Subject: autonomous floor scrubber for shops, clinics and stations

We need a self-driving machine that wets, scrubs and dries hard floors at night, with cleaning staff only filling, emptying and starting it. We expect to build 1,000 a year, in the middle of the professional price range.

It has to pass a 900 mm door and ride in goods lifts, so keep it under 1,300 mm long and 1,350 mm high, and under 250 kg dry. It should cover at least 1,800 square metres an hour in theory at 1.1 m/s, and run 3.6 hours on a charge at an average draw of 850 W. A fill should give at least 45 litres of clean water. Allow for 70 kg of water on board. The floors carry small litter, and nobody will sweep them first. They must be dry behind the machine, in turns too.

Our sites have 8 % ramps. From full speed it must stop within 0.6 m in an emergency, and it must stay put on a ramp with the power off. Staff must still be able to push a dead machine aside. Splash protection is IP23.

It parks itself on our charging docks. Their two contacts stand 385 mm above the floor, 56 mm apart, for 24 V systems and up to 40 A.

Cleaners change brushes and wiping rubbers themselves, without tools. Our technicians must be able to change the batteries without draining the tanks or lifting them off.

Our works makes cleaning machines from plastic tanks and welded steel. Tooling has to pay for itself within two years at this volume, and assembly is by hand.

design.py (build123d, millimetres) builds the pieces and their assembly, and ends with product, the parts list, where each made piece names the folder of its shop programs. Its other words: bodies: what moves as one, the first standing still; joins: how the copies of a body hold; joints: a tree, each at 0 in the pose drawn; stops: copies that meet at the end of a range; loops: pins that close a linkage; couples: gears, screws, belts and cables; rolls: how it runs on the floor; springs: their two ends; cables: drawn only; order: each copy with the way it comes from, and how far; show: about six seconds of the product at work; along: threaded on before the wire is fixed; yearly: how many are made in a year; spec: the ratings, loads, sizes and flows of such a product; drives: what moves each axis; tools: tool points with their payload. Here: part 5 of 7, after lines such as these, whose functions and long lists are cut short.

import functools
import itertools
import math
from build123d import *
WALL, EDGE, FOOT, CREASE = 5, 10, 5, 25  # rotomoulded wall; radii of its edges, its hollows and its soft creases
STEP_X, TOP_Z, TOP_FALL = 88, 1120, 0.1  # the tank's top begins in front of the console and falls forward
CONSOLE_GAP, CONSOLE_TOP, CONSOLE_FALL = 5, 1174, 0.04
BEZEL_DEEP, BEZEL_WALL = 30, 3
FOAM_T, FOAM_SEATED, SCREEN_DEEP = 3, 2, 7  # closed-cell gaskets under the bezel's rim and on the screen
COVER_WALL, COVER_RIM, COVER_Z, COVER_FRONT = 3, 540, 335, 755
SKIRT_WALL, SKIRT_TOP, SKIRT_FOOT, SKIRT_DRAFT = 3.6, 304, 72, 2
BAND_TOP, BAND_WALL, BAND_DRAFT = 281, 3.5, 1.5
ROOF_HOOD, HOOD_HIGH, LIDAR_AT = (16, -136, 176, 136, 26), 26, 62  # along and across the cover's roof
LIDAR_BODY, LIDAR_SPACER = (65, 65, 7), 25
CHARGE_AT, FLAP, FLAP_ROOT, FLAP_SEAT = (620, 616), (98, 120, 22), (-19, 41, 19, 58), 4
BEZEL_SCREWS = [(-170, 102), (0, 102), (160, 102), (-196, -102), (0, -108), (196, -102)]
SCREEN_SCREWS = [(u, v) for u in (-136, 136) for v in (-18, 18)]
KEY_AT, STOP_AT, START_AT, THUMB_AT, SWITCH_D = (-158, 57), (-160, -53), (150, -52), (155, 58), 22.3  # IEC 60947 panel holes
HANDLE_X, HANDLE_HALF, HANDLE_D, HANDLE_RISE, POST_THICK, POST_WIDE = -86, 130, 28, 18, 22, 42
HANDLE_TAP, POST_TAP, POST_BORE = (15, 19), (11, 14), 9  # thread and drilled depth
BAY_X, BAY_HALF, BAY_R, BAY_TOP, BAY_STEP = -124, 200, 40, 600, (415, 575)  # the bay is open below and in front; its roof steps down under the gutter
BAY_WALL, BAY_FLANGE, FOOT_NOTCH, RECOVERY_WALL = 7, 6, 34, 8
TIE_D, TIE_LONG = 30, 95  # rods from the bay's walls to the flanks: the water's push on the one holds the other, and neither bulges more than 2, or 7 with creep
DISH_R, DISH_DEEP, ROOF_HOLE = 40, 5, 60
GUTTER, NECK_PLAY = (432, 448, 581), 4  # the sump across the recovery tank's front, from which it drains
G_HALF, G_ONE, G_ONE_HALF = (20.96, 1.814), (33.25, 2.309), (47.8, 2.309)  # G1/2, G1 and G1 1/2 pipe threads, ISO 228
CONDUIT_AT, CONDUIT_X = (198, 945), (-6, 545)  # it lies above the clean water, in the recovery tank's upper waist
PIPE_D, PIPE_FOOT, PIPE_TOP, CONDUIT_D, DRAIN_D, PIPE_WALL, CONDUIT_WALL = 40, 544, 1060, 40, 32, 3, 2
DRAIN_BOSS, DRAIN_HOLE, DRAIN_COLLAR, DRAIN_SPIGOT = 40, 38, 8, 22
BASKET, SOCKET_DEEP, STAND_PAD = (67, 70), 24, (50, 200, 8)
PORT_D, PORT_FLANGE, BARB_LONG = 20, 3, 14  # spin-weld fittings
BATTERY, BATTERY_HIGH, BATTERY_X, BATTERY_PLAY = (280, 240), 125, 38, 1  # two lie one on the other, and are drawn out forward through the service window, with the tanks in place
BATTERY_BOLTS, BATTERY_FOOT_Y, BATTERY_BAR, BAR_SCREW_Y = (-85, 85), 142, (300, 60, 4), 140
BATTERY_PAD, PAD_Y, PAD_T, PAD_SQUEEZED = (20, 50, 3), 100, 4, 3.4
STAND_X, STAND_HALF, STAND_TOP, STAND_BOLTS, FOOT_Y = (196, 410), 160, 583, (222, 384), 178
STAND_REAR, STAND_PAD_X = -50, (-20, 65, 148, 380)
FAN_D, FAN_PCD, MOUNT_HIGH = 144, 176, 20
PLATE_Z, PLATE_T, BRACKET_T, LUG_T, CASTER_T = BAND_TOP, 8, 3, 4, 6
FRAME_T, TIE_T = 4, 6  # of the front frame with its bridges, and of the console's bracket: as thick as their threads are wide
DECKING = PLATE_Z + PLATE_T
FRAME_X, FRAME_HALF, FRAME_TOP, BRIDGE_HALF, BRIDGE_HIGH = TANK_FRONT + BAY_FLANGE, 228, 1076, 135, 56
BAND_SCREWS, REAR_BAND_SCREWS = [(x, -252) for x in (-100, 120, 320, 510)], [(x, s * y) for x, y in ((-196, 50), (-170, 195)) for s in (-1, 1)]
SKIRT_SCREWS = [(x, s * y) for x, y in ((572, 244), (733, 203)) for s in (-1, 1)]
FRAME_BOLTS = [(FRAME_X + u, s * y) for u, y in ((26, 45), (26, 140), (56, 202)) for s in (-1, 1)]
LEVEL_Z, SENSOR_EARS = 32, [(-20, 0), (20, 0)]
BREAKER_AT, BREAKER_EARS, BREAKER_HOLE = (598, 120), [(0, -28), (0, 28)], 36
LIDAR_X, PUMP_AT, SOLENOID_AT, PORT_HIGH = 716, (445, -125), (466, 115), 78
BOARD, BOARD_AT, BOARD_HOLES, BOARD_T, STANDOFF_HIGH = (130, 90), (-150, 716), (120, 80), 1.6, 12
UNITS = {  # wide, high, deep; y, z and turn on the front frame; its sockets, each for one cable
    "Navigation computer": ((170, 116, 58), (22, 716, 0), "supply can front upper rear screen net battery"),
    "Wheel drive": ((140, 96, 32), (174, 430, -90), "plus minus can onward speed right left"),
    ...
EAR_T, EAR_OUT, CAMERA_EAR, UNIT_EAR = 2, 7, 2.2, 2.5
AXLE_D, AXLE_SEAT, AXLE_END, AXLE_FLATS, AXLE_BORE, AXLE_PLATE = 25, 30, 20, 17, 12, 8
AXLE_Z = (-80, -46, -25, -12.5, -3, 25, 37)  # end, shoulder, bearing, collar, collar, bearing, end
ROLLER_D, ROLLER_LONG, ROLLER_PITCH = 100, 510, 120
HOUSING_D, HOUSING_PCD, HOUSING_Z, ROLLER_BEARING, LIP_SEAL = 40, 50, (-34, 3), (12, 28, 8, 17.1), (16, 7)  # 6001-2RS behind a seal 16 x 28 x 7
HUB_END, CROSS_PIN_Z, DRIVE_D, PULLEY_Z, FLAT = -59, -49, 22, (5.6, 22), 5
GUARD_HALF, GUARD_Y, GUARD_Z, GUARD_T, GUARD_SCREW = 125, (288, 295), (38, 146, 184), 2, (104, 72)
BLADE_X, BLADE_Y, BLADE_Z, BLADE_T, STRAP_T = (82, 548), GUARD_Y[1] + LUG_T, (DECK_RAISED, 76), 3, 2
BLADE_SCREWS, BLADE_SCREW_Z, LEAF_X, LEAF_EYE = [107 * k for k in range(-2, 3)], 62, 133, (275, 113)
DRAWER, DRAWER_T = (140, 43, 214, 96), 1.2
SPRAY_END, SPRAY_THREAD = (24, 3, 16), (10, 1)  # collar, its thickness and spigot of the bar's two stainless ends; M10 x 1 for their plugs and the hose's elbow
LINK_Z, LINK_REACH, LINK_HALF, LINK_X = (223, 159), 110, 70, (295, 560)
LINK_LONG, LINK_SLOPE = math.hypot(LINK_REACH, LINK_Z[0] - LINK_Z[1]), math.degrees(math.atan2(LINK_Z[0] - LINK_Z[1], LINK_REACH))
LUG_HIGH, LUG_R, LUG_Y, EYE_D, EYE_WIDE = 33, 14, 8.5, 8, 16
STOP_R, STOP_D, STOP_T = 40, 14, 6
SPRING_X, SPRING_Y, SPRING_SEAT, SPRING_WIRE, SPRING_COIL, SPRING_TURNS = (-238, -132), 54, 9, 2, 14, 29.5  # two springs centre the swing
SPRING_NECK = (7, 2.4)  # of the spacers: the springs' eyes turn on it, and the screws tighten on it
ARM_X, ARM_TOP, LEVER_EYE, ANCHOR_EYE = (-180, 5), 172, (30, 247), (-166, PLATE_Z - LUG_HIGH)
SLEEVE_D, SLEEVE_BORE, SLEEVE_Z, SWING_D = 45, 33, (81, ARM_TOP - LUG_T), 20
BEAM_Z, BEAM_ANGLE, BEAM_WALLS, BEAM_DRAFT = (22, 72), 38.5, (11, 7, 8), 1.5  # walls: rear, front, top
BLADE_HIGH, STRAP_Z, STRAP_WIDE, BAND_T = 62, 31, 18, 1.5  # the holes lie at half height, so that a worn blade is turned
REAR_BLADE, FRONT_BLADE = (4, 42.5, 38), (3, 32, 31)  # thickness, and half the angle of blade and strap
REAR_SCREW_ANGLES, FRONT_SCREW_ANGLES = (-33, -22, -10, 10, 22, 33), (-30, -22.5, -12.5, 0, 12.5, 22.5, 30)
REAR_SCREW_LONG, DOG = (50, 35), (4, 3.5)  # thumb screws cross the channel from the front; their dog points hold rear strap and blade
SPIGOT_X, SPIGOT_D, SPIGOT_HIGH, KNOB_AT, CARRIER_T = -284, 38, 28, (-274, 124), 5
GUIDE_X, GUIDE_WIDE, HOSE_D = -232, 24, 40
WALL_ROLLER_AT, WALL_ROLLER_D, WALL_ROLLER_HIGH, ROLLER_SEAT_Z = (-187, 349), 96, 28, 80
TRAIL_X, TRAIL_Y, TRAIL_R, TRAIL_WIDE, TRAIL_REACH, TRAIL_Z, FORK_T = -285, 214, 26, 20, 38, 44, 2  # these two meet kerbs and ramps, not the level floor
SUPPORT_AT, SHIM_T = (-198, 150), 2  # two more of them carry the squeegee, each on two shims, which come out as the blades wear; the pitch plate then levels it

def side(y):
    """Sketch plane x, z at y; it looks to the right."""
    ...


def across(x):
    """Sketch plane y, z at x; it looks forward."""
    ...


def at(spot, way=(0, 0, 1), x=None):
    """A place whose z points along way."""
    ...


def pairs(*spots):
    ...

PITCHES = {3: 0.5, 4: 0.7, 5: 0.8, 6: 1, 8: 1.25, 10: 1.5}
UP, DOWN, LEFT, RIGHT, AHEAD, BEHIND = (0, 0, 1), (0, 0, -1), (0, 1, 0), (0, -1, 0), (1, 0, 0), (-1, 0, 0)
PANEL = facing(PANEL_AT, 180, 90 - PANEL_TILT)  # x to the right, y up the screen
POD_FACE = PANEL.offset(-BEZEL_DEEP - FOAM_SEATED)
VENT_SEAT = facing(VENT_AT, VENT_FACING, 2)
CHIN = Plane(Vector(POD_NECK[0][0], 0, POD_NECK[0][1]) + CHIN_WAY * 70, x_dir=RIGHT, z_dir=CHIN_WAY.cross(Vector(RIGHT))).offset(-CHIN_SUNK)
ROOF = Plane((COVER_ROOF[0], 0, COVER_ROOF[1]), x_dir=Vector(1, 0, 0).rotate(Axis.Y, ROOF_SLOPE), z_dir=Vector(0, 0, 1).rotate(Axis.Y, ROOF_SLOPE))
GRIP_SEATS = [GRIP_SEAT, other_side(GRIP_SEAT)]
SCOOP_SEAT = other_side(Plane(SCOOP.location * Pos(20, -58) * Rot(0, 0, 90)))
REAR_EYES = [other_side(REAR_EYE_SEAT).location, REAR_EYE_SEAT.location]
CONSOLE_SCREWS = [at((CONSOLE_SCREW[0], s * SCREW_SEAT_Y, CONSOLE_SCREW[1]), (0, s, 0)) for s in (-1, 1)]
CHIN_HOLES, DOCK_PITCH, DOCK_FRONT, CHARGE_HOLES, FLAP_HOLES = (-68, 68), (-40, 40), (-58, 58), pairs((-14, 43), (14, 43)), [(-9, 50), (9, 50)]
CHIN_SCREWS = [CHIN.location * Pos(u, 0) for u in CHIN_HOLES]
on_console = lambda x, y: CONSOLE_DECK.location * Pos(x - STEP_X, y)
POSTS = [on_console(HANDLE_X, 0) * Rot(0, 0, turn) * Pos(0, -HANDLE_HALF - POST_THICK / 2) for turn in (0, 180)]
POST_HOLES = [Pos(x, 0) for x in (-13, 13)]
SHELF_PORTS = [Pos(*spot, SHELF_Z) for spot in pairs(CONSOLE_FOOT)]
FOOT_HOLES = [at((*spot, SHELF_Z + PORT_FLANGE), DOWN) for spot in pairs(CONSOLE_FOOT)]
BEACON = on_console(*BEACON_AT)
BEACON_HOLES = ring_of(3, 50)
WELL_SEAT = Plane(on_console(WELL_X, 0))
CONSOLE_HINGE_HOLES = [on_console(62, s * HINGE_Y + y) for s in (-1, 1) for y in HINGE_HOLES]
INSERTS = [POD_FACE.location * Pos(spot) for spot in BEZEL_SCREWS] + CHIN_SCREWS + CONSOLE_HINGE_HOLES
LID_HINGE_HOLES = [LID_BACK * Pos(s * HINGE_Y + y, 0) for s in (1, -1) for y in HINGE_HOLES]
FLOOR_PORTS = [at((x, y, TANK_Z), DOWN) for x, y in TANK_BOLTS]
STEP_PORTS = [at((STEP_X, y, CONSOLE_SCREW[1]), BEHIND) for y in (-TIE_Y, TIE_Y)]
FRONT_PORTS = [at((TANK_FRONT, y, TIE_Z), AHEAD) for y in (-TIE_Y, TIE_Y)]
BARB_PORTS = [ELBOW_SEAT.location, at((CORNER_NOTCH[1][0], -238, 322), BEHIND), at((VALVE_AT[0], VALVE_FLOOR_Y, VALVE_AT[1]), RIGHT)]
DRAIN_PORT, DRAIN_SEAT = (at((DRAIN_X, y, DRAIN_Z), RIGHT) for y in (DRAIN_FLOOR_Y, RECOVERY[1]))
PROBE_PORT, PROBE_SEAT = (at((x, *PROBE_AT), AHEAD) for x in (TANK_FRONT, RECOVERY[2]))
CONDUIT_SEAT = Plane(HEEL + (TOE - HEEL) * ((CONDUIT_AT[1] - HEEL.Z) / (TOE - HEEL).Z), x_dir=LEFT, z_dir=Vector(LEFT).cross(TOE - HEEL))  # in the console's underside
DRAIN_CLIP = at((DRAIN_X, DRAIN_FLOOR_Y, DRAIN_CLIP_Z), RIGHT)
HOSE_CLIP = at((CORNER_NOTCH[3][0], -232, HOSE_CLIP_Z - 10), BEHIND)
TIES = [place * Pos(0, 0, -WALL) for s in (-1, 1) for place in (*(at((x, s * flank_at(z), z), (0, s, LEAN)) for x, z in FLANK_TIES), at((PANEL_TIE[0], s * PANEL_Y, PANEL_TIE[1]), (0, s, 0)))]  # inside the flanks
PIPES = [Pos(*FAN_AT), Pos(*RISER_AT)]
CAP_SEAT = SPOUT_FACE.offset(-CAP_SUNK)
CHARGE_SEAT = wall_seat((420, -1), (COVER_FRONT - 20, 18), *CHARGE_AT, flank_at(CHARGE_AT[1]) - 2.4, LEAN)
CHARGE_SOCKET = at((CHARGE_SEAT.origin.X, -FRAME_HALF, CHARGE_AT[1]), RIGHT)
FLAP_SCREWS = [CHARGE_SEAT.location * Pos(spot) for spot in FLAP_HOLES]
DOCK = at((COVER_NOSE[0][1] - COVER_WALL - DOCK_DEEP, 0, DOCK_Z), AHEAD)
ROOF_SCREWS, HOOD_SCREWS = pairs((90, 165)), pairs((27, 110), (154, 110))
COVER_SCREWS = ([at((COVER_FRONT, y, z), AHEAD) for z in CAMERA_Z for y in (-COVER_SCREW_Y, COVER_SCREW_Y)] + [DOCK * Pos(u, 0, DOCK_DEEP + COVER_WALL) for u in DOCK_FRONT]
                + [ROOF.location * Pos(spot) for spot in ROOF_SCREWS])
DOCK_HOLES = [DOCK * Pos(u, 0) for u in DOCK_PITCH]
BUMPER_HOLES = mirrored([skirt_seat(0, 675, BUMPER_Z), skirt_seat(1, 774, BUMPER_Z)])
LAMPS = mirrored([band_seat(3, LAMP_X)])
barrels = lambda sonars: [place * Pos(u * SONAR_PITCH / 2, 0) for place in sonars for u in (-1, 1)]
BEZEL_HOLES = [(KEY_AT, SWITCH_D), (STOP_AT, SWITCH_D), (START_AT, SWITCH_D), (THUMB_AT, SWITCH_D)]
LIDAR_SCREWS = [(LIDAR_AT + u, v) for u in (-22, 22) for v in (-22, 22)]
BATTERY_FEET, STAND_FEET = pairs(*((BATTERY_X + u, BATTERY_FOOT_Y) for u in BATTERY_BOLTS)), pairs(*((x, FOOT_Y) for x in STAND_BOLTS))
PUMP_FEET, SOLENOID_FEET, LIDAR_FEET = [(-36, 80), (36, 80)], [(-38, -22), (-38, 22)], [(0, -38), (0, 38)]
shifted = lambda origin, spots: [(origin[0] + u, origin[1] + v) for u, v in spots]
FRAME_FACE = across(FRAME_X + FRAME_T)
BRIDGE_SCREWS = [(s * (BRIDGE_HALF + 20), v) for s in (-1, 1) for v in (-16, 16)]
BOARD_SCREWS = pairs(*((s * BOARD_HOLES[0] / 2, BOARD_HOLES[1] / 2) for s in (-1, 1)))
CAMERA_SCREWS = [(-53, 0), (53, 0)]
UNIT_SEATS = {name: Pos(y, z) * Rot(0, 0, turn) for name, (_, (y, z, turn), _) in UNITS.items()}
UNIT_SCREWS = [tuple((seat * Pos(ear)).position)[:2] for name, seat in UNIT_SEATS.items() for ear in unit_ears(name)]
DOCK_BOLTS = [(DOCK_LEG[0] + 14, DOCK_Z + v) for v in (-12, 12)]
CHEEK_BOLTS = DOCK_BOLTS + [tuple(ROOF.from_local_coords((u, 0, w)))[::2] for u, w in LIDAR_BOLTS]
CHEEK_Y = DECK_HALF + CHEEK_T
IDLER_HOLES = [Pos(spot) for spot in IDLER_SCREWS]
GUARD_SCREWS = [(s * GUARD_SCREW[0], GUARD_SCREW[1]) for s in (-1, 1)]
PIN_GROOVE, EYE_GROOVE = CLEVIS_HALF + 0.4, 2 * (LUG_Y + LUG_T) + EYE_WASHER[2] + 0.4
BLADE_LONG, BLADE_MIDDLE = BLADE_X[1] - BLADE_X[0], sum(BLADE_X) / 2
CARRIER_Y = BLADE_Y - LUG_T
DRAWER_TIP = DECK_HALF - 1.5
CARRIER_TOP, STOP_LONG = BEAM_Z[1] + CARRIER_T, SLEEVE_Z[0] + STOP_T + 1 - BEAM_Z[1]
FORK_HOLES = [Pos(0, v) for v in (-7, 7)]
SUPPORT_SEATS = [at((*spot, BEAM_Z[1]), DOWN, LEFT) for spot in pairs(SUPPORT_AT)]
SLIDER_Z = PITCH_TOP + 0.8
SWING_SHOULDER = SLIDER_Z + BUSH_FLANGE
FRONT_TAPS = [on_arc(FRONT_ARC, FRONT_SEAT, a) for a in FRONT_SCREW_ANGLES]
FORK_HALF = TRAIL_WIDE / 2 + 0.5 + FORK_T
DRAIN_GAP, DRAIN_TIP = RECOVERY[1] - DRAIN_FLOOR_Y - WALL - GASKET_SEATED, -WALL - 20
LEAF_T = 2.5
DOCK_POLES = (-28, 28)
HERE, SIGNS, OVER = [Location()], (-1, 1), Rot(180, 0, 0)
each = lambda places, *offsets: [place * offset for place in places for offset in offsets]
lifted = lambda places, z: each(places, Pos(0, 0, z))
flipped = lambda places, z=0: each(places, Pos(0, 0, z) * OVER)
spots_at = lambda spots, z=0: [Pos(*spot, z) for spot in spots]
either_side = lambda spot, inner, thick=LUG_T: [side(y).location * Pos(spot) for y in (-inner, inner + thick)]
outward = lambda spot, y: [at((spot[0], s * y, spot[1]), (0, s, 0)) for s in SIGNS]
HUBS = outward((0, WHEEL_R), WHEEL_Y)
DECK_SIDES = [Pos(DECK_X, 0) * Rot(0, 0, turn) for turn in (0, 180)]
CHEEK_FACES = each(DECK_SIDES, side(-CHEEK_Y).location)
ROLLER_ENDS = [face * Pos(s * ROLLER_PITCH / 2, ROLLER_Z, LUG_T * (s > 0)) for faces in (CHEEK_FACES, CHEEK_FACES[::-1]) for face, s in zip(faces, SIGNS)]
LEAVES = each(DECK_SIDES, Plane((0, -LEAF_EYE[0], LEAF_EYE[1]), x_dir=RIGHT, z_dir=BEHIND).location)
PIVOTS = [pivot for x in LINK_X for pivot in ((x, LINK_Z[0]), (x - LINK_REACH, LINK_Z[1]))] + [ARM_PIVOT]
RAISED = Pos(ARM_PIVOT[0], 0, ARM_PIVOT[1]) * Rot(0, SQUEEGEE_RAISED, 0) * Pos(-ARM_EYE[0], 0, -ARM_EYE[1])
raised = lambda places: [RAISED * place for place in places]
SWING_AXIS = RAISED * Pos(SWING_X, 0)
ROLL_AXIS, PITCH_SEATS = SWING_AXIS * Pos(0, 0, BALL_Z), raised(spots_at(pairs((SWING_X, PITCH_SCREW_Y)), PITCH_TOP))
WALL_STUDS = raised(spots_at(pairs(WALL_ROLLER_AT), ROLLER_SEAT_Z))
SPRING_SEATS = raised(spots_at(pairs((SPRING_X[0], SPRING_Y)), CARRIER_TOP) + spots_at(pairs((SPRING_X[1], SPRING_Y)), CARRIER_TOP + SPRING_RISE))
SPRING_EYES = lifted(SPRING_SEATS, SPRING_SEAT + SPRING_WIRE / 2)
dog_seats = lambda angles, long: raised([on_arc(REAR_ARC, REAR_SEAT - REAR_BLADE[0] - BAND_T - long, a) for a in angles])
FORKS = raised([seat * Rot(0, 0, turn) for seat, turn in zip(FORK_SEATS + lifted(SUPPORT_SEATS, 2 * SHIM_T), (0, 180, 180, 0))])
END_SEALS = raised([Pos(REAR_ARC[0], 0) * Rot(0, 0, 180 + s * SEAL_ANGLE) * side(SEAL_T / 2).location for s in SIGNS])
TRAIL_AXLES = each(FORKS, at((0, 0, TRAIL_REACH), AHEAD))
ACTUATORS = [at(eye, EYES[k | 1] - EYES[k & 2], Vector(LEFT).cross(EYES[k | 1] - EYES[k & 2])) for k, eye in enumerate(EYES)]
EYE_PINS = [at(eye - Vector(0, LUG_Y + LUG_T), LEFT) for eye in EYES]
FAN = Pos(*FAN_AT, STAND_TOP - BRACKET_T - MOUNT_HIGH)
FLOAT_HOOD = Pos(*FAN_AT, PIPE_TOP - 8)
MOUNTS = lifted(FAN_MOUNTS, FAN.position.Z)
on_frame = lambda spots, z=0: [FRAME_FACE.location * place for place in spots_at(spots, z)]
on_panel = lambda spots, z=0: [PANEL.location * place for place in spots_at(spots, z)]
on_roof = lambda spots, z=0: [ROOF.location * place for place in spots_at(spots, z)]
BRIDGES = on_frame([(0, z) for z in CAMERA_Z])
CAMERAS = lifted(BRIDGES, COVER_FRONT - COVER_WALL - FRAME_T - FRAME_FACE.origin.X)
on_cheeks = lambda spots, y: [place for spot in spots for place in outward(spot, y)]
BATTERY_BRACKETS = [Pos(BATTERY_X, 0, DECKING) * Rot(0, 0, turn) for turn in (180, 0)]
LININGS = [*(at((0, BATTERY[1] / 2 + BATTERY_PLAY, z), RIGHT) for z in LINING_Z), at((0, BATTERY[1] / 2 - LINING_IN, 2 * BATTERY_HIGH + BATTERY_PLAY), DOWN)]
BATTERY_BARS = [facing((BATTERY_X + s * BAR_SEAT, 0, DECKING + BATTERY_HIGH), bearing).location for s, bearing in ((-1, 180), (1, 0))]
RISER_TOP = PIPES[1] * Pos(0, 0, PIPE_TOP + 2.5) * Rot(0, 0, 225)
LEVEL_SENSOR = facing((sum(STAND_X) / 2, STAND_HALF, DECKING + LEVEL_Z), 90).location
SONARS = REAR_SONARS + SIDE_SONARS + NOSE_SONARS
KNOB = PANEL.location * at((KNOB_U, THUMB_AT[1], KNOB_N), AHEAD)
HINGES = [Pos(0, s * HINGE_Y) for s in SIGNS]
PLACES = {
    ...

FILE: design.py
    "Cross pin": each(ROLLER_ENDS, at((0, -18, CROSS_PIN_Z), LEFT)),
    "Hub clip": lifted(ROLLER_ENDS, HOUSING_Z[1] + 0.1),
    "Belt guard": DECK_SIDES,
    "Guard screw": flipped(each(CHEEK_FACES, *spots_at(GUARD_SCREWS)), GUARD_Y[1] - GUARD_T - CHEEK_Y),
    "Blade carrier": either_side((BLADE_MIDDLE, 0), CARRIER_Y),
    "Blade leaf": each(LEAVES, Pos(0, 0, LEAF_X), Pos(0, 0, -LEAF_X - LUG_T)),
    "Side blade": either_side((BLADE_MIDDLE, 0), BLADE_Y, BLADE_T),
    "Side strap": either_side((BLADE_MIDDLE, 0), BLADE_Y + BLADE_T, STRAP_T),
    "Strap screw": each(outward((BLADE_MIDDLE, BLADE_SCREW_Z), BLADE_Y + BLADE_T + STRAP_T), *(Pos(x, 0) for x in BLADE_SCREWS)),
    "Thumb screw": each(LEAVES, Pos(0, 0, LEAF_X + LUG_T), OVER * Pos(0, 0, LEAF_X + LUG_T)) + each(ROLLER_ENDS[1::2], *IDLER_HOLES),
    "Debris drawer": HERE,
    "Drawer end": [side(DRAWER_TIP - 2).location],
    "Drawer front": [side(-CHEEK_Y).location],
    "Drawer runner": [Pos((DRAWER[0] + DRAWER[2]) / 2, 0, DRAWER[1]) * Rot(0, 0, turn) for turn in (0, 180)],
    "Lift yoke": [Pos(x, 0, LINK_Z[0]) * Rot(0, -LINK_SLOPE, 0) for x in LINK_X],
    "Pivot bush": [place for pivot in PIVOTS for place in outward(pivot, LINK_HALF)],
    "Pivot pin": [at((x, 0, z), RIGHT) for x, z in PIVOTS],
    "Pivot clip": [place for pivot in PIVOTS for place in outward(pivot, PIN_GROOVE)],
    "Actuator case": ACTUATORS[::2],
    "Actuator rod": ACTUATORS[1::2],
    "Eye pin": EYE_PINS,
    "Eye washer": lifted(EYE_PINS, 2 * (LUG_Y + LUG_T) + 0.2),
    "Eye clip": lifted(EYE_PINS, EYE_GROOVE),
    # squeegee
    "Squeegee arm": [RAISED],
    "Lift lever": raised(either_side(LEVER_EYE, LUG_Y)),
    "Swing sleeve": lifted([SWING_AXIS], SLEEVE_Z[0]),
    "Stop plate": lifted([SWING_AXIS], SLEEVE_Z[0]),
    "Swing bush": lifted([SWING_AXIS], SLIDER_Z),
    "Swing bearing outer": [ROLL_AXIS],
    "Swing bearing inner": [ROLL_AXIS],
    "Pitch plate": lifted([SWING_AXIS], ARM_TOP),
    "Pitch washer": PITCH_SEATS,
    "Pitch screw": lifted(PITCH_SEATS, 1.2),
    "Squeegee carrier": lifted([RAISED], BEAM_Z[1]),
    "Swing pin": [SWING_AXIS],
    "Stop pin": [SWING_AXIS * Pos(STOP_R, 0, BEAM_Z[1])],
    "Hose guide": [RAISED * Pos(GUIDE_X, 0)],
    "Swing washer": lifted([SWING_AXIS], SWING_SHOULDER),
    "Swing nut": lifted([SWING_AXIS], SWING_SHOULDER + 2.5),
    "Spring spacer": SPRING_SEATS,
    "Centring spring": SPRING_EYES[:2],
    "Spring screw": lifted(SPRING_SEATS, SPRING_SEAT + SPRING_NECK[1]),
    "Squeegee beam": [RAISED],
    "Rear blade": [RAISED],
    "Rear strap": [RAISED],
    "Front blade": [RAISED],
    "Front strap": [RAISED],
    "End seal": END_SEALS,
    "Rear blade screw": dog_seats(REAR_SCREW_ANGLES[1:-1], REAR_SCREW_LONG[0]),
    "Wing blade screw": dog_seats(REAR_SCREW_ANGLES[::5], REAR_SCREW_LONG[1]),
    "Front blade screw": raised(lifted(FRONT_TAPS, FRONT_BLADE[0] + BAND_T + 0.05)),  # the flat heads bear on the hollow strap by their rims
    "Star knob": raised(spots_at(pairs(KNOB_AT), CARRIER_TOP)),
    "Wall roller": lifted(WALL_STUDS, 0.3),
    "Roller stud": lifted(WALL_STUDS, 40),
    "Roller sleeve": WALL_STUDS,
    "Roller washer": lifted(WALL_STUDS, WALL_ROLLER_HIGH + 1),
    "Dome nut": lifted(WALL_STUDS, WALL_ROLLER_HIGH + 3),
    "Wheel shim": raised(SUPPORT_SEATS + lifted(SUPPORT_SEATS, SHIM_T)),
    "Trailing fork": FORKS,
    "Fork screw": lifted(each(FORKS, *FORK_HOLES), FORK_T),
    "Trailing wheel": TRAIL_AXLES,
    "Trailing sleeve": TRAIL_AXLES,
    "Trailing bolt": lifted(TRAIL_AXLES, FORK_HALF),
    "Trailing nut": flipped(TRAIL_AXLES, -FORK_HALF),
    "Suction hose": [RAISED],
    # battery bay
    "Battery": [Pos(BATTERY_X, 0, DECKING + k * BATTERY_HIGH) for k in (0, 1)],
    "Battery pad": each(BATTERY_BARS, *(Pos(s * PAD_Y, 0, -PAD_T) for s in SIGNS)),
    "Battery bracket": BATTERY_BRACKETS,
    "Battery lining": each(BATTERY_BRACKETS, *LININGS),
    "Battery screw": spots_at(BATTERY_FEET, DECKING + BRACKET_T),
    "Battery bar": BATTERY_BARS,
    "Battery bar screw": each(BATTERY_BARS, *(Pos(s * BAR_SCREW_Y, 0, BATTERY_BAR[2]) for s in SIGNS)),
    "Pump": [Pos(*PUMP_AT, DECKING)],
    "Pump screw": spots_at(shifted(PUMP_AT, PUMP_FEET), DECKING + 3),
    "Solenoid valve": [Pos(*SOLENOID_AT, DECKING)],
    "Solenoid screw": spots_at(shifted(SOLENOID_AT, SOLENOID_FEET), DECKING + EAR_T),
    "Tank stand": HERE,
    "Stand leg": [Pos(sum(STAND_X) / 2, 0, DECKING) * Rot(0, 0, turn) for turn in (180, 0)],
    "Stand screw": spots_at(STAND_FEET, DECKING + BRACKET_T),
    "Level sensor": [LEVEL_SENSOR],
    "Level sensor screw": each([LEVEL_SENSOR], *spots_at(SENSOR_EARS, EAR_T)),
    "Stand pad": [Pos(x, 0, STAND_TOP) for x in STAND_PAD_X],
    "Fan mount": MOUNTS,
    "Mount screw": lifted(MOUNTS, MOUNT_HIGH + BRACKET_T),
    "Fan screw": flipped(MOUNTS, -4),
    "Vacuum fan": [FAN],
    "Pipe grommet": [FAN, FLOAT_HOOD * OVER],
    "Fan impeller": [FAN],
    # tanks
    "Clean tank": HERE,
    "Recovery tank": HERE,
    "Battery bay": HERE,
    "Standpipe": lifted(PIPES, PIPE_FOOT),
    "Pipe bush": lifted(PIPES, BAY_TOP),
    "Roof grommet": lifted(PIPES, BAY_TOP - DISH_DEEP),
    "Back nut": flipped(PIPES, STAND_TOP - BRACKET_T),
    "Neck seal": HERE,
    "Conduit": [at((CONDUIT_X[0], *CONDUIT_AT), AHEAD)],
    "Tank tie": lifted(TIES, -TIE_LONG),
    "Drain tube": [DRAIN_PORT],
    "Drain boss": [DRAIN_SEAT],
    "Drain gasket": lifted([DRAIN_SEAT], DRAIN_GAP) + [DRAIN_PORT],
    "Probe boss": [PROBE_SEAT],
    "Probe grommet": lifted([PROBE_PORT], -WALL),
    "Waste probe": lifted([PROBE_SEAT], PORT_FLANGE),
    "Tank boss": STEP_PORTS + SHELF_PORTS,
    "Tank foot": FLOOR_PORTS + FRONT_PORTS,
    "Tank barb": BARB_PORTS[:2],
    "Tank nipple": BARB_PORTS[2:],
    "Tank screw": lifted(FLOOR_PORTS, BAY_FLANGE + PLATE_T),
    "Riser cuff": lifted(PIPES[1:], PIPE_FOOT),
    "Riser clamp": [PIPES[1] * Pos(0, 0, PIPE_FOOT + 7) * Rot(0, 0, 180)],
    "Float cage": [FLOAT_HOOD],
    "Debris basket": lifted(PIPES[1:], PIPE_TOP - SOCKET_DEEP),
    "Inlet elbow": [RISER_TOP],
    "Fill cap": [CAP_SEAT.location * Rot(0, 0, 8)],
    "Ball valve": BARB_PORTS[2:],
    "Level hose": HERE,
    "Level hose clamp": lifted(BARB_PORTS[1:2], PORT_FLANGE + 2),
    "Level hose clip": [HOSE_CLIP],
    "Drain hose": HERE,
    "Drain clamp": [DRAIN_PORT * Pos(0, 0, DRAIN_COLLAR + 3)],
    "Drain hose clip": [DRAIN_CLIP],
    "Clip insert": [HOSE_CLIP, DRAIN_CLIP],
    "Clip screw": lifted([HOSE_CLIP], 1.5) + lifted([DRAIN_CLIP], 4),
    "Lid": HERE,
    "Lid gasket": HERE,
    "Hinge base": HINGES,
    "Hinge wing": HINGES,
    "Lid insert": LID_HINGE_HOLES,
    "Wing screw": lifted(LID_HINGE_HOLES, LEAF_T),
    "Hinge screw": lifted(CONSOLE_HINGE_HOLES, LEAF_T),
    # bands and skirt
    "Rear band": HERE,
    "Right band": HERE,
    "Left band": HERE,
    "Band screw": flipped(spots_at(REAR_BAND_SCREWS + pairs(*BAND_SCREWS)), BAND_TOP - BAND_WALL),
    "Front skirt": HERE,
    "Skirt spacer": spots_at(SKIRT_SCREWS, DECKING),
    "Skirt screw": spots_at(SKIRT_SCREWS, SKIRT_TOP),
    "Bumper": HERE,
    "Bumper screw": flipped(BUMPER_HOLES, -SKIRT_WALL),
    "Sonar": SONARS,
    "Sonar transducer": barrels(SONARS),
    "Marker lamp": LAMPS,
    # front frame, electrics and cover
    "Front frame": HERE,
    "Frame cheek": either_side((0, 0), FRAME_HALF - FRAME_T),
    "Bulkhead seal": HERE,
    "Dock bridge": HERE,
    "Lidar bridge": [ROOF.location],
    "Cheek bolt": on_cheeks(DOCK_BOLTS, FRAME_HALF + TIE_T) + on_cheeks(CHEEK_BOLTS[2:], FRAME_HALF),
    "Cheek nut": flipped(on_cheeks(DOCK_BOLTS, FRAME_HALF - FRAME_T) + on_cheeks(CHEEK_BOLTS[2:], FRAME_HALF - 2 * FRAME_T)),
    "Frame screw": spots_at(FRAME_BOLTS, DECKING + FRAME_T),
    "Tie screw": lifted(FRONT_PORTS, BAY_FLANGE + FRAME_T),
    "Standoff": on_frame(shifted(BOARD_AT, BOARD_SCREWS), -FRAME_T),
    "Controller board": on_frame([BOARD_AT], STANDOFF_HIGH - FRAME_T),
    "Board screw": on_frame(shifted(BOARD_AT, BOARD_SCREWS), STANDOFF_HIGH - FRAME_T + BOARD_T),
    "Navigation computer": [FRAME_FACE.location * UNIT_SEATS["Navigation computer"]],
    "Wheel drive": [FRAME_FACE.location * UNIT_SEATS["Wheel drive"]],
    "Brush drive": [FRAME_FACE.location * UNIT_SEATS["Brush drive"]],
    "Converter": [FRAME_FACE.location * UNIT_SEATS["Converter"]],
    "Contactor": [FRAME_FACE.location * UNIT_SEATS["Contactor"]],
    "Fuse block": [FRAME_FACE.location * UNIT_SEATS["Fuse block"]],
    "Drive fuse block": [FRAME_FACE.location * UNIT_SEATS["Drive fuse block"]],
    "Bus bar": [FRAME_FACE.location * UNIT_SEATS["Bus bar"]],
    "Charge diode": [FRAME_FACE.location * UNIT_SEATS["Charge diode"]],
    "Safety relay": [FRAME_FACE.location * UNIT_SEATS["Safety relay"]],
    "Router": [FRAME_FACE.location * UNIT_SEATS["Router"]],
    "Sensor hub": [FRAME_FACE.location * UNIT_SEATS["Sensor hub"]],
    "Unit screw": on_frame(UNIT_SCREWS, UNIT_EAR),
    "Sensor bridge": BRIDGES,
    "Bridge screw": each(BRIDGES, *spots_at(BRIDGE_SCREWS, FRAME_T)),
    "Depth camera": CAMERAS,
    "Camera screw": flipped(each(CAMERAS, *spots_at(CAMERA_SCREWS)), -CAMERA_EAR),
    "Low lidar": [Pos(LIDAR_X, 0, DECKING)],
    "Low lidar screw": spots_at(shifted((LIDAR_X, 0), LIDAR_FEET), DECKING + EAR_T),
    "Front cover": HERE,
    "Cover washer": COVER_SCREWS,
    "Cover screw": lifted(COVER_SCREWS, 0.8),
    "Lidar hood": [ROOF.location],
    "Hood screw": flipped(on_roof(HOOD_SCREWS), -COVER_WALL),
    "Lidar seal": on_roof([(LIDAR_AT, 0)]),
    "Lidar spacer": on_roof(LIDAR_SCREWS, -COVER_WALL),
    "Lidar grommet": on_roof([(LIDAR_AT, 0)], -COVER_WALL - FRAME_T),
    "Top lidar": on_roof([(LIDAR_AT, 0)], LIDAR_SPACER - COVER_WALL),
    "Top lidar screw": flipped(on_roof(LIDAR_SCREWS), -COVER_WALL - FRAME_T),
    "Dock block": [DOCK],
    "Dock contact": [DOCK * Pos(u, 0) for u in DOCK_POLES],
    "Dock screw": flipped(DOCK_HOLES, -TIE_T),
    "Charging socket": [CHARGE_SOCKET],
    "Socket screw": each([CHARGE_SOCKET], *spots_at(CHARGE_HOLES, 3)),
    "Charging flap": [CHARGE_SEAT.location],

    "Flap screw": lifted(FLAP_SCREWS, FLAP_SEAT),
    "Flap nut": flipped(FLAP_SCREWS, -COVER_WALL - 0.15),
    # console
    "Console bracket": HERE,
    "Bracket screw": lifted(STEP_PORTS, PORT_FLANGE + TIE_T),
    "Console housing": HERE,
    "Bracket gasket": [across(STEP_X - CONSOLE_GAP).location],
    "Conduit gasket": [CONDUIT_SEAT.location],
    "Console sleeve": CONSOLE_SCREWS,
    "Console washer": CONSOLE_SCREWS,
    "Console screw": lifted(CONSOLE_SCREWS, 1.6),
    "Foot washer": flipped(FOOT_HOLES, -WALL - 0.2),
    "Foot screw": flipped(FOOT_HOLES, -WALL - 2.2),
    "Console insert": INSERTS,
    "Bezel": [PANEL.location],
    "Bezel gasket": [POD_FACE.location],
    "Bezel screw": on_panel(BEZEL_SCREWS, BEZEL_WALL - BEZEL_DEEP),
    "Touchscreen": [PANEL.location],
    "Screen gasket": on_panel([(0, 0)], -SCREEN_DEEP),
    "Screen screw": flipped(on_panel(SCREEN_SCREWS), -16),
    "Key switch": on_panel([KEY_AT]),
    "Key": on_panel([KEY_AT]),
    "Stop button": on_panel([STOP_AT]),
    "Start button": on_panel([START_AT]),
    "Thumb switch": on_panel([THUMB_AT]),
    "Knob spindle": [KNOB],
    "Speed knob": [KNOB],
    "Switch nut": flipped(on_panel([spot for spot, _ in BEZEL_HOLES]), -BEZEL_WALL),
    "Beacon base": [BEACON],
    "Beacon lens": [BEACON],
    "Beacon screw": flipped(each([BEACON], *BEACON_HOLES), -WALL),
    "Handle post": POSTS,
    "Handle bar": [on_console(HANDLE_X, 0) * at((0, 0, HANDLE_RISE), RIGHT)],
    "Handle screw": each(POSTS, at((0, POST_BORE - POST_THICK / 2, HANDLE_RISE), RIGHT)),
    "Post washer": flipped(each(POSTS, *POST_HOLES), -WALL - 0.1),
    "Post screw": flipped(each(POSTS, *POST_HOLES), -WALL - 1.3),
    "Handle well": [WELL_SEAT.location],
    "Vent": [VENT_SEAT.location],
    "Left vent": [SCOOP_SEAT.location],
    "Grip": [seat.location for seat in GRIP_SEATS],
    "Rear sensor": REAR_EYES,
    "Rear camera": [CHIN.location],
    "Rear camera screw": lifted(CHIN_SCREWS, 3),
}


# ---------------------------------------------------------------- the product
STEEL, STAINLESS, ALUMINIUM = "mild steel S235", "stainless steel 304", "aluminium 6061-T6"
GREY, DARK, BLUE, BLACK = "#84888e plastic", "#3a3c40 plastic", "#4a9bd4 plastic", "black paint"
CASTER_UNIT = "swivel caster 100 x 32, 150 kg, plate holes 80 x 80"
HUB_MOTOR = "frameless outrunner motor 152, 24 V 250 W, 15 N m, 27 slots and 30 poles, with Hall sensors"
BRAKE = "spring-applied friction brake 128 x 28, 24 V 20 W, 24 N m, for emergency stops and parking, with release cam"
BRAKE_RELEASE = "over-centre release lever for two Bowden cables"
ROLLER_BEARINGS = "ball bearing 6001-2RS, stainless, sealed on both sides"
SWING_BEARING = "spherical plain bearing GE 20 C, stainless, lined with PTFE"
ENCODER = "magnetic ring encoder, 4096 lines, 5 V"
BRUSH_MOTOR = "brushless motor 24 V 280 W, 1.25 N m at 2100 rpm, with Hall encoder"
ACTUATOR = "linear actuator 24 V 750 N, stroke 70, self-locking lead screw, with limit switches and potentiometer"
VACUUM_FAN = "brushless vacuum motor 24 V 250 W with two-stage fan, built-in driver and Hall encoder"
TORQUE_HINGE = "torque hinge 4 N m with a slotted wing"
SONAR = "snap-in ultrasonic pair 12 V, RS485"
DOCK_CONTACTS = "charging contact block, two poles, 40 A"
KEY_SWITCH = "key switch 22, two poles, 24 V 5 A, IP65, with key and tag"
THUMB_SWITCH = "two-key switch with detented rotary encoder, 5 V, IP65 with panel seal"
BEACON_UNIT = "LED beacon 24 V 3 W, IP65, three-screw base with gasket"


def made(material, finish, **more):
    return {"material": material, "finish": finish, **more}


def bought(name, material, finish, grams, **more):
    return {"bought": name, "material": material, "finish": finish, "grams": grams, **more}


def thread(d, start, end, male=False, pitch=None):
    return {"male": male, "d": d, "pitch": pitch or PITCHES[d], "from": list(start), "to": list(end)}


def spot_of(place, *offset):
    return [round(v, 3) for v in (place * Pos(*offset)).position]


def way_of(place, own=UP):
    return [round(v, 5) for v in (place * Pos(own)).position - place.position]


def sockets(d, places, deep):
    return [thread(d, spot_of(place), spot_of(place, 0, 0, deep)) for place in places]


M22 = [thread(22, (0, 0, 0), (0, 0, -16), True, 1)]
SPRAY_STUD = [thread(SPRAY_THREAD[0], (0, 0, 0), (0, 0, -8), True, SPRAY_THREAD[1])]
g_half = lambda male: thread(G_HALF[0], (0, 0, PORT_FLANGE), (0, 0, PORT_FLANGE + BARB_LONG), male, G_HALF[1])


def copies(*names, part=(0, 1)):
    """The copies of some pieces: all, or the k-th of n equal parts."""
    k, n = part
    return [f"{name}-{i + 1}" for name in names for count in [len(PLACES[name])] for i in range(k * count // n, (k + 1) * count // n)]


def place_of(copy):
    name, number = copy.rsplit("-", 1)
    return PLACES[name][int(number) - 1]


def listed(what):
    return copies(what) if isinstance(what, str) else what


def joined(these, those, how):
    """Joins between two rows of copies, which are shared out evenly."""
    these, those = listed(these), listed(those)
    count = max(len(these), len(those))
    return [[these[k * len(these) // count], those[k * len(those) // count], how] for k in range(count)]


def put(what, travel=40, own=UP, way=None, **more):
    """Steps that bring copies in from a way, or each from a way of its own axes."""
    steps = {}
    for copy in listed(what):
        steps.setdefault(tuple(way or way_of(place_of(copy), own)), []).append(copy)
    return [{"put": names, "from": list(source), "travel": travel, **more} for source, names in steps.items()]


def group(name, first, steps, way, travel):
    """What is built aside on its first copy, and then brought in."""
    return [{"group": name, "steps": [{"put": listed(first)}, *steps]}, {"put": ["@" + name], "from": list(way), "travel": travel}]


def hinge(name, on, place, moves=None, own=UP, **more):
    return {"name": name, "type": "hinge", "on": on, "moves": moves or name, "at": spot_of(place), "axis": way_of(place, own), **more}


HANDS = ("right", "left")
ENDS, CHEEKS = ("rear", "front"), ["Right cheek-1", "Left cheek-1"]
SQUEEGEE_WHEELS = [f"{hand} {kind} wheel" for kind in ("trailing", "support") for hand in HANDS]
along_y = lambda x, z: at((x, 0, z), LEFT)


def wheel_steps(k):
    """A tube through the seal's empty bore backs the inner ring as the axle is pressed in; the seal goes on last, over a fitting sleeve."""
    mine = lambda *names: copies(*names, part=(k, 2))
    out, inward = way_of(HUBS[k]), way_of(HUBS[k], DOWN)

    def cover(j, name, more, way):
        its = lambda *names: copies(*names, part=(2 * k + j, 4))
        steps = [*put(its("Wheel bearing inner", "Wheel bearing outer"), 25, DOWN), *put(its("Cover O-ring"), 8, DOWN), *more]
        return [*group(f"{HANDS[k]} {name.lower()}", mine(name), steps, way, 70), *put(its("Wheel screw"), 20)]

    axle = [*put(mine("Brake coil"), 60, DOWN), *put(mine("Hub stator"), 60), *put(mine("Encoder head"), 25)]
    steps = [*put(mine("Magnet ring"), 45), *put(mine("Tyre"), 55),
             *cover(1, "Inner wheel cover", put(mine("Brake disc"), 15), inward),
             *group(f"{HANDS[k]} stator", mine("Wheel axle"), axle, out, 100),
             *cover(0, "Outer wheel cover", put(mine("Encoder ring"), 15, DOWN), out), *put(mine("Shaft seal"), 45)]
    return [*group(f"{HANDS[k]} hub motor", mine("Wheel drum"), steps, out, 110), *put(mine("Axle nut"), 30), *put(mine("Axle grommet"), 14, DOWN)]


def roller_end_steps(k):
    """An even end is screwed to its cheek; an odd one to the idler plate that follows the roller in.
    A tube backs the first bearing's inner ring as the hub is pressed in; the second goes on after it, pressed by both rings, with the hub on the anvil."""
    mine = lambda *names: copies(*names, part=(k, 4))
    bearing = lambda j, travel: put(copies("Roller bearing inner", "Roller bearing outer", part=(j, 8)), travel)
    hub = group(f"roller hub {k + 1}", mine("Roller hub"), put(mine("Cross pin"), 35), way_of(ROLLER_ENDS[k], DOWN), 60)
    out, roller = way_of(ROLLER_ENDS[k]), lambda name: copies(name, part=(k // 2, 2))
    steps = [*group(f"roller end {k + 1}", mine("Bearing housing"), [*bearing(k, 20), *put(mine("Roller seal"), 12, DOWN), *hub, *bearing(k + 4, 30), *put(mine("Hub clip"), 18, BEHIND)], out, 60), *put(mine("Housing screw"), 15)]
    return [*put(roller("Roller brush"), ROLLER_LONG + 20, DOWN), *group(f"{ENDS[k // 2]} idler", roller("Idler plate"), steps, out, 60)] if k % 2 else steps


def side_blade_steps(k):
    mine = lambda *names: copies(*names, part=(k, 2))
    out = way_of(CHEEK_FACES[k])
    steps = [*put(mine("Blade leaf"), 50, way=UP), *put(mine("Side blade"), 10, way=out), *put(mine("Side strap"), 10, way=out), *put(mine("Strap screw"), 12),
             *put(mine("Belt guard"), 20, LEFT), *put(mine("Guard screw"), 10)]
    return group(f"{HANDS[k]} side door", mine("Blade carrier"), steps, out, 45)


def pin_steps(k):
    path = {0: [[0, -162, 0], [0, 0, -17], [0, -260, 0]], 2: [[0, -420, 0]], 4: [[0, -420, 0]]}.get(k, [[0, -161, 0], [0, 0, 90]])
    return [{"put": copies("Pivot pin", part=(k, 5)), "path": path}, *put(copies("Pivot clip", part=(k, 5)), 18, BEHIND)]


def eye_steps(k):
    path = [[0, -38, 0], [0, 0, 39.5], [0, -300, 0]] if k == 1 else [[0, -34, 0]]
    back = [[0, 10, 0], [0, 0, 42], [180, 400, 0]] if k == 1 else [[0, 10, 0]]
    return [{"put": copies("Eye pin", part=(k, 4)), "path": path}, {"put": copies("Eye washer", part=(k, 4)), "path": back}, *put(copies("Eye clip", part=(k, 4)), 12, BEHIND)]


def yoke_steps(k):
    return [*group(f"{ENDS[k]} yoke", copies("Lift yoke", part=(k, 2)), put(copies("Pivot bush")[4 * k:4 * k + 4], 10), UP, 60), *pin_steps(2 * k + 1)]


def fork_steps(k):
    mine = lambda *names: copies(*names, part=(k, len(FORKS)))
    wheel = group(SQUEEGEE_WHEELS[k], mine("Trailing wheel"), put(mine("Trailing sleeve"), 25), way_of(FORKS[k]), 45)
    return [*put(mine("Trailing fork"), 10), *put(mine("Fork screw"), 50), *wheel, *put(mine("Trailing bolt"), 40), *put(mine("Trailing nut"), 15)]


def sonar_steps(first, last):
    return [step for k in range(first, last) for step in put(copies("Sonar", "Sonar transducer", part=(k, len(SONARS))), 20)]


def drop_steps(k):
    return [*put(copies("Drop sensor", part=(k, 2)), 20), *put(copies("Drop sensor screw", part=(k, 2)), 30)]


def through_bay(what, drop):
    """In through the open front of the bay, and up."""
    return {"put": listed(what), "path": [[0, 0, -drop], [420, 0, 0]]}


def tie_step(tie):
    """Up into the bay, and out through its wall to the flank."""
    travel = abs(place_of(tie).position.Y) + TIE_LONG - BAY_HALF + BAY_WALL + 2.5
    return {"put": [tie], "path": [list(Vector(way_of(place_of(tie), DOWN)) * travel), [0, 0, -300]]}


def bar_steps(k, travel):
    mine = lambda name: copies(name, part=(k, 2))
    bar = {"group": f"{ENDS[k]} battery bar", "steps": [{"put": mine("Battery bar")}, *put(mine("Battery pad"), 10, DOWN)]}
    path = [[travel, 0, 0]] if k else [[-travel, 0, 0]]
    return [bar, {"put": [f"@{ENDS[k]} battery bar"], "path": path}, *put(mine("Battery bar screw"), 12)]


def inside_console(name):
    """In through the opening for the screen, across, and up."""
    middle = POD_FACE.from_local_coords((0, 0, -60))
    ways = {copy: (Vector(way_of(place_of(copy))) * 40, place_of(copy).position) for copy in copies(name)}
    return [{"put": [copy], "path": [list(drop), list(middle - spot - drop), list(POD_FACE.z_dir * 120)]} for copy, (drop, spot) in ways.items()]


def for_each(steps, count):
    return [step for k in range(count) for step in steps(k)]


SQUEEGEE_UP, SQUEEGEE_DOWN, SQUEEGEE_BACK = (way_of(RAISED, own) for own in (UP, DOWN, BEHIND))
NOSE_PLATES = copies("Nose plate", "Breaker plate")
CHASSIS_STEPS = [
    {"put": ["Chassis plate-1"]}, *put("Axle bracket", way=DOWN), *put("Rail", 240, way=DOWN), *put("Caster bracket", way=DOWN), *put("Lift clevis", way=DOWN), *put(NOSE_PLATES, way=DOWN), *put("Bumper bar", 150, way=AHEAD),
    *put("Arm hanger", way=DOWN), *put("Actuator lug", way=DOWN), *put("Actuator arch", way=UP), *put("Battery ramp"), *put(copies("Power grommet", "Front grommet"), 15),
    *put(copies("Caster plate", "Caster fork", "Caster wheel"), way=DOWN), *put("Caster bolt"), *put("Caster nut", 20),
    *put("Breaker", 30, DOWN), *put("Breaker screw", 15), *drop_steps(1)]
ARM_STEPS = [
    *put(copies("Actuator case", "Actuator rod", part=(1, 2)), 200, way=DOWN), *eye_steps(2),
    *group("squeegee arm", "Squeegee arm", [
        *put("Lift lever", way=SQUEEGEE_UP), *put("Swing sleeve", 60, DOWN), *put("Stop plate", 15, DOWN), *put(copies("Pivot bush", part=(4, 5)), 10),
        *put(copies("Swing bearing outer", "Swing bearing inner"), 20, DOWN), *put("Pitch plate", 10), *put("Pitch washer", 10), *put("Pitch screw", 15),
        *group("squeegee carrier", "Squeegee carrier", [*put("Swing pin", 15), *put("Stop pin", 15), *put("Hose guide", 15), *put(copies("Wheel shim")[:2], 10), *put(copies("Wheel shim")[2:], 10), *fork_steps(2), *fork_steps(3)], SQUEEGEE_DOWN, 130),
        *put("Swing bush", 30), *put("Swing washer", 25), *put("Swing nut", 20), *put("Spring spacer", 15), *put("Centring spring", 15), *put("Spring screw", 18)], DOWN, 220),
    *pin_steps(4), *eye_steps(3), *put("Rear apron", 230, DOWN), *put("Apron screw", 18), *put("Release switch", 15), *put("Release switch screw", 12),
    *group("brake release", copies("Release base", "Release lever"), put("Release magnet", 8, DOWN), BEHIND, 20), *put("Release screw", 12)]
BAND_STEPS = [*put("Rear band", 230, way=DOWN), *put(copies("Right band", "Left band"), 230, way=DOWN), *put("Band screw", 280), *sonar_steps(0, 6), *put("Marker lamp", 20)]
DECK_STEPS = [  # the belts are endless, and are slipped on with the motors slack
    *put(copies("Actuator case", "Actuator rod", part=(0, 2)), 300, way=DOWN), *eye_steps(0),
    *group("brush deck", "Deck shell", [
        *group("spray bar", "Spray bar", put(copies("Spray nipple", "Spray end"), 10), DOWN, 130), *put("Right cheek", way=RIGHT), *put("Left cheek", way=LEFT), *put("Leaf lug", 20, AHEAD),
        *put("Drawer runner", 40, DOWN), *put(copies("Spray plug", "Spray elbow"), 15),
        *put("Deck clevis", 80, way=UP), *put("Deck lug", 80, way=UP),
        *({"put": copies("Brush motor", "Brush rotor", part=(k, 2)), "path": [[0, 27 * s, 0], [0, 0, 110]]} for k, s in enumerate((1, -1))), *put("Motor screw", 20),
        *for_each(roller_end_steps, 4), *put(copies("Thumb screw")[4:], 15), *put("Motor pulley", 20), *put("Roller pulley", 20), {"put": copies("Timing belt"), "in_place": "wound"},
        *group("debris drawer", "Debris drawer", [*put("Drawer end", 70, way=UP), *put("Drawer front", 10)], RIGHT, 560),
        *for_each(side_blade_steps, 2), *put(copies("Thumb screw")[:4], 15), *for_each(yoke_steps, 2)], DOWN, 260),
    *pin_steps(0), *pin_steps(2), *eye_steps(1)]
BAY_STEPS = [
    *put("Pump", 100), *put("Pump screw", 20), *put("Solenoid valve", 100), *put("Solenoid screw", 20), *put("Battery bracket", 20), *put("Battery lining", 10), *put("Battery screw", 20), *bar_steps(0, 30),
    *group("tank stand", "Tank stand", [
        *put("Stand leg", 40, LEFT), *put("Stand pad", 20), *put("Level sensor", 20), *put("Level sensor screw", 15), *put("Fan mount", 15, DOWN), *put("Mount screw", 15)], UP, 260),
    *put("Stand screw", 20)]
TANK_STEPS = [  # every seam is welded from outside; the seals are pushed on along their lips
    *group("tanks", "Clean tank", [
        *put(copies("Tank boss", "Tank foot"), 30), *put(copies("Tank barb", "Tank nipple"), 12),
        {"group": "recovery tank", "steps": [{"put": copies("Recovery tank")}, *put(copies("Drain boss", "Probe boss"), 15), *put(["Drain gasket-1"], 10),
                                             *(step for k in (0, 1) for step in group(f"standpipe {k + 1}", copies("Standpipe", part=(k, 2)), put(copies("Pipe bush", part=(k, 2)), 70, DOWN), DOWN, 480))]},
        {"put": ["@recovery tank"], "path": [[0, NECK_PLAY - 0.5, 0], [0, 0, -860]]},
        *group("battery bay", "Battery bay", put("Roof grommet", 15, DOWN), DOWN, 330), *map(tie_step, copies("Tank tie")), *put("Conduit", 560), *put(["Drain gasket-2"], 80), *put("Drain tube", 110), *put("Probe grommet", 12), *put("Waste probe", 65),
        *group("float shut-off", "Float cage", put(["Pipe grommet-2"], 12), UP, 190), *group("basket", "Debris basket", put("Inlet elbow", 60), UP, 140),
        {"put": copies("Neck seal"), "in_place": "wound"}, {"put": copies("Lid gasket"), "in_place": "wound"},
        *put("Clip insert", 14), *put(copies("Level hose clip", "Drain hose clip"), 60), *put("Clip screw", 60), *put("Ball valve", 70)], UP, 330),
    *put(copies("Tank screw")[:2], 35), *put(copies("Tank screw")[2:], 25), *(through_bay([nut], 42) for nut in copies("Back nut")),
    {"put": ["Battery-1"], "path": [[0, 0, BATTERY_HIGH], [700, 0, 0]]}, {"put": ["Battery-2"], "path": [[700, 0, 0]]}, *bar_steps(1, 20),
    {"group": "riser cuff", "steps": [{"put": copies("Riser cuff")}, *put("Riser clamp", 25)]}, through_bay(["@riser cuff"], 30),
    {"group": "vacuum fan", "steps": [{"put": copies("Vacuum fan", "Fan impeller")}, *put(["Pipe grommet-1"], 12)]}, through_bay(["@vacuum fan"], 24), *(through_bay([screw], 165) for screw in copies("Fan screw"))]
FRONT_STEPS = [
    *put("Skirt spacer", 20), *put("Low lidar", 50), *put("Low lidar screw", 20),
    *group("front skirt", "Front skirt", [*put("Bumper", 200, AHEAD), *put("Bumper screw", 12)], UP, 1150), *put("Skirt screw", 25), *sonar_steps(6, 10),
    {"group": "front frame", "steps": [{"put": copies("Front frame")}, *put("Frame cheek", 150, way=AHEAD), *put("Standoff", 15, DOWN), {"put": copies("Bulkhead seal"), "in_place": "wound"}]},
    {"put": ["@front frame"], "path": [[0, 0, 2.5], [24, 0, 0], [0, 0, 900]]}, *put("Frame screw", 26), *put("Tie screw", 20),
    *put("Controller board"), *put("Board screw", 12), *put(copies(*UNITS), 80), *put("Unit screw", 12),
    *(step for k in (0, 1) for step in group(f"sensor bridge {k + 1}", copies("Sensor bridge", part=(k, 2)), [
        *(drop_steps(0) if k == 0 else []), *put(copies("Depth camera", part=(k, 2)), 220, DOWN), *put(copies("Camera screw", part=(k, 2)), 12)], AHEAD, 80)), *put("Bridge screw", 12),
    *group("dock", "Dock bridge", [*put(copies("Dock block", "Dock contact"), 25), *put("Dock screw", 18)], AHEAD, 150),
    *group("top lidar", "Lidar bridge", [*put("Lidar grommet", 12), *put("Lidar spacer", 10), *put("Top lidar", 10), *put("Top lidar screw", 40), *put("Lidar seal", 65)], way_of(ROOF.location), 70),
    *put("Cheek bolt", 25), *put(copies("Cheek nut")[:4], 15), *({"put": [nut], "path": [list(Vector(way_of(place_of(nut))) * 15), list(ROOF.x_dir * 200)]} for nut in copies("Cheek nut")[4:]),
    *put("Charging socket", 20), *put("Socket screw", 35),
    {"group": "front cover", "steps": [{"put": copies("Front cover")}, *put("Lidar hood", 20), *put("Hood screw", 18), *put("Charging flap", 15), *put("Flap screw", 20), *put("Flap nut", 12)]},
    {"put": ["@front cover"], "path": [list(ROOF.z_dir * 100), [260, 0, 0]]}, *put("Cover washer", 10), *put("Cover screw", 14)]
CONSOLE_STEPS = [
    *put("Console bracket", 60, BEHIND), *put("Bracket screw", 20),
    *group("console", "Console housing", [
        *put("Console insert", 10), *put(copies("Beacon base", "Beacon lens"), 25), *inside_console("Beacon screw"), *put("Handle well", 40),
        *group("handle", "Handle bar", [*put("Handle post", 10, RIGHT), *put("Handle screw", 30)], way_of(BEACON), 20), *inside_console("Post washer"), *inside_console("Post screw"),
        *put(copies("Vent", "Left vent", "Grip", "Rear sensor"), 20), *put("Rear camera", 35), *put("Rear camera screw", 14),
        {"put": copies("Bracket gasket"), "in_place": "wound"}, {"put": copies("Conduit gasket"), "in_place": "wound"}], BEHIND, 420),
    *put("Console sleeve", 30), *put("Console washer", 20), *put("Console screw", 30), *put("Foot washer", 340), *put("Foot screw", 340),
    *group("bezel", "Bezel", [
        *group("screen", "Touchscreen", put("Screen gasket", 10), way_of(PANEL.location, DOWN), 30), *put("Screen screw", 14), *put(copies("Stop button", "Start button"), 50), *put(copies("Key switch", "Key"), 50),
        *put(copies("Thumb switch", "Knob spindle"), 50, way=way_of(PANEL.location)), *put("Switch nut", 48), *put("Speed knob", 45), *put("Bezel gasket", 40, DOWN)], way_of(PANEL.location), 60),
    *put("Bezel screw"),
    *group("lid", "Lid", [*put("Lid insert", 10), *put(copies("Hinge base", "Hinge wing"), 20, BEHIND), *put("Wing screw", 14)], UP, 100), *put("Hinge screw", 14),
    *put("Fill cap", 30), *group("level hose", "Level hose", put("Level hose clamp", 15, DOWN), (-0.94, -0.33, 0), 60), *group("drain hose", "Drain hose", put("Drain clamp", 15, DOWN), RIGHT, 80)]
BEAM_STEPS = [
    *group("squeegee", "Squeegee beam", [
        *put("Rear blade", 50, DOWN), *put("Rear strap", 60, DOWN), *put("Front blade", 70, DOWN), *put("Front strap", 60, DOWN), *put("Front blade screw", 16), *put(copies("Rear blade screw", "Wing blade screw"), 60),
        *put("End seal", 70, way=SQUEEGEE_DOWN), *for_each(fork_steps, 2), *put("Roller stud", 20), *put("Roller sleeve", 45), *put("Wall roller", 45), *put("Roller washer", 15), *put("Dome nut", 15), *put("Suction hose", 40)], SQUEEGEE_BACK, 260),
    *put("Star knob", 22)]


PIECES = {
    # chassis
    "Chassis plate": made(STEEL, BLACK),
    "Rail": made(STEEL, BLACK),
    "Axle bracket": made(STEEL, BLACK),
    "Nose plate": made(STEEL, BLACK),
    "Breaker plate": made(STEEL, BLACK),
    "Bumper bar": made(STEEL, BLACK),
    "Rear apron": made(STEEL, BLACK),
    "Apron screw": {"bought": "ISO4762 M6x12", "finish": "stainless steel"},
    "Release base": bought(BRAKE_RELEASE, "steel", "zinc steel", 80),
    "Release lever": bought(BRAKE_RELEASE, "PA6", "black plastic", 20),
    "Release screw": {"bought": "ISO7380 M4x8", "finish": "stainless steel"},
    "Release magnet": bought("coded magnet 10 x 4 for a safety switch", "ferrite", "black plastic", 2),
    "Release switch": bought("coded magnetic safety switch 24 V, two channels, on within 4 and off beyond 10, IP67", "PBT", "#d9b514 plastic", 25),
    "Release switch screw": {"bought": "ISO7380 M4x6", "finish": "stainless steel"},
    "Caster bracket": made(STEEL, BLACK),
    "Lift clevis": made(STEEL, BLACK),
    "Arm hanger": made(STEEL, BLACK),
    "Actuator lug": made(STEEL, BLACK),
    "Actuator arch": made(STEEL, BLACK),
    "Battery ramp": made(STEEL, BLACK),
    "Power grommet": bought("open grommet for a 64 hole", "rubber EPDM", "black rubber", 12),
    "Front grommet": bought("open grommet for a 48 hole", "rubber EPDM", "black rubber", 9),
    "Drop sensor": bought("time-of-flight drop sensor 12 V, range 2 m, RS485, IP67", "ABS", "black plastic", 30),
    "Drop sensor screw": {"bought": "ISO7380 M4x6", "finish": "stainless steel"},
    "Breaker": bought("sealed circuit breaker and battery isolator 24 V 100 A, panel mount", "PA6", "black plastic", 190, threads=sockets(4, spots_at(BREAKER_EARS), -8)),
    "Breaker screw": {"bought": "ISO7380 M4x10", "finish": "stainless steel"},
    "Caster plate": bought(CASTER_UNIT, "steel", "zinc steel", 520),
    "Caster fork": bought(CASTER_UNIT, "steel", "zinc steel", 480),
    "Caster wheel": bought(CASTER_UNIT, "TPU", "grey rubber", 420),
    "Caster bolt": {"bought": "ISO4762 M8x25", "finish": "stainless steel"},
    "Caster nut": {"bought": "ISO7040 M8"},
    # hub motors
    "Wheel axle": made("alloy steel 42CrMo4", "blackened steel", threads=[thread(AXLE_END, (0, 0, AXLE_Z[0]), (0, 0, AXLE_Z[1] - 3), True, 1.5)]),
    "Axle nut": {"bought": "ISO10511 M20x1.5"},
    "Axle grommet": bought("cable sealing plug for a 12 bore and cables of 7 and 3", "rubber EPDM", "black rubber", 1),
    "Hub stator": bought(HUB_MOTOR, "electrical steel", "copper", 2300),
    "Magnet ring": bought(HUB_MOTOR, "NdFeB", "nickel", 420),
    "Brake coil": bought(BRAKE, "steel", "zinc steel", 1850),
    "Brake disc": bought(BRAKE, "steel", "blackened steel", 70),
    "Encoder head": bought(ENCODER, "FR4", "green plastic", 14),
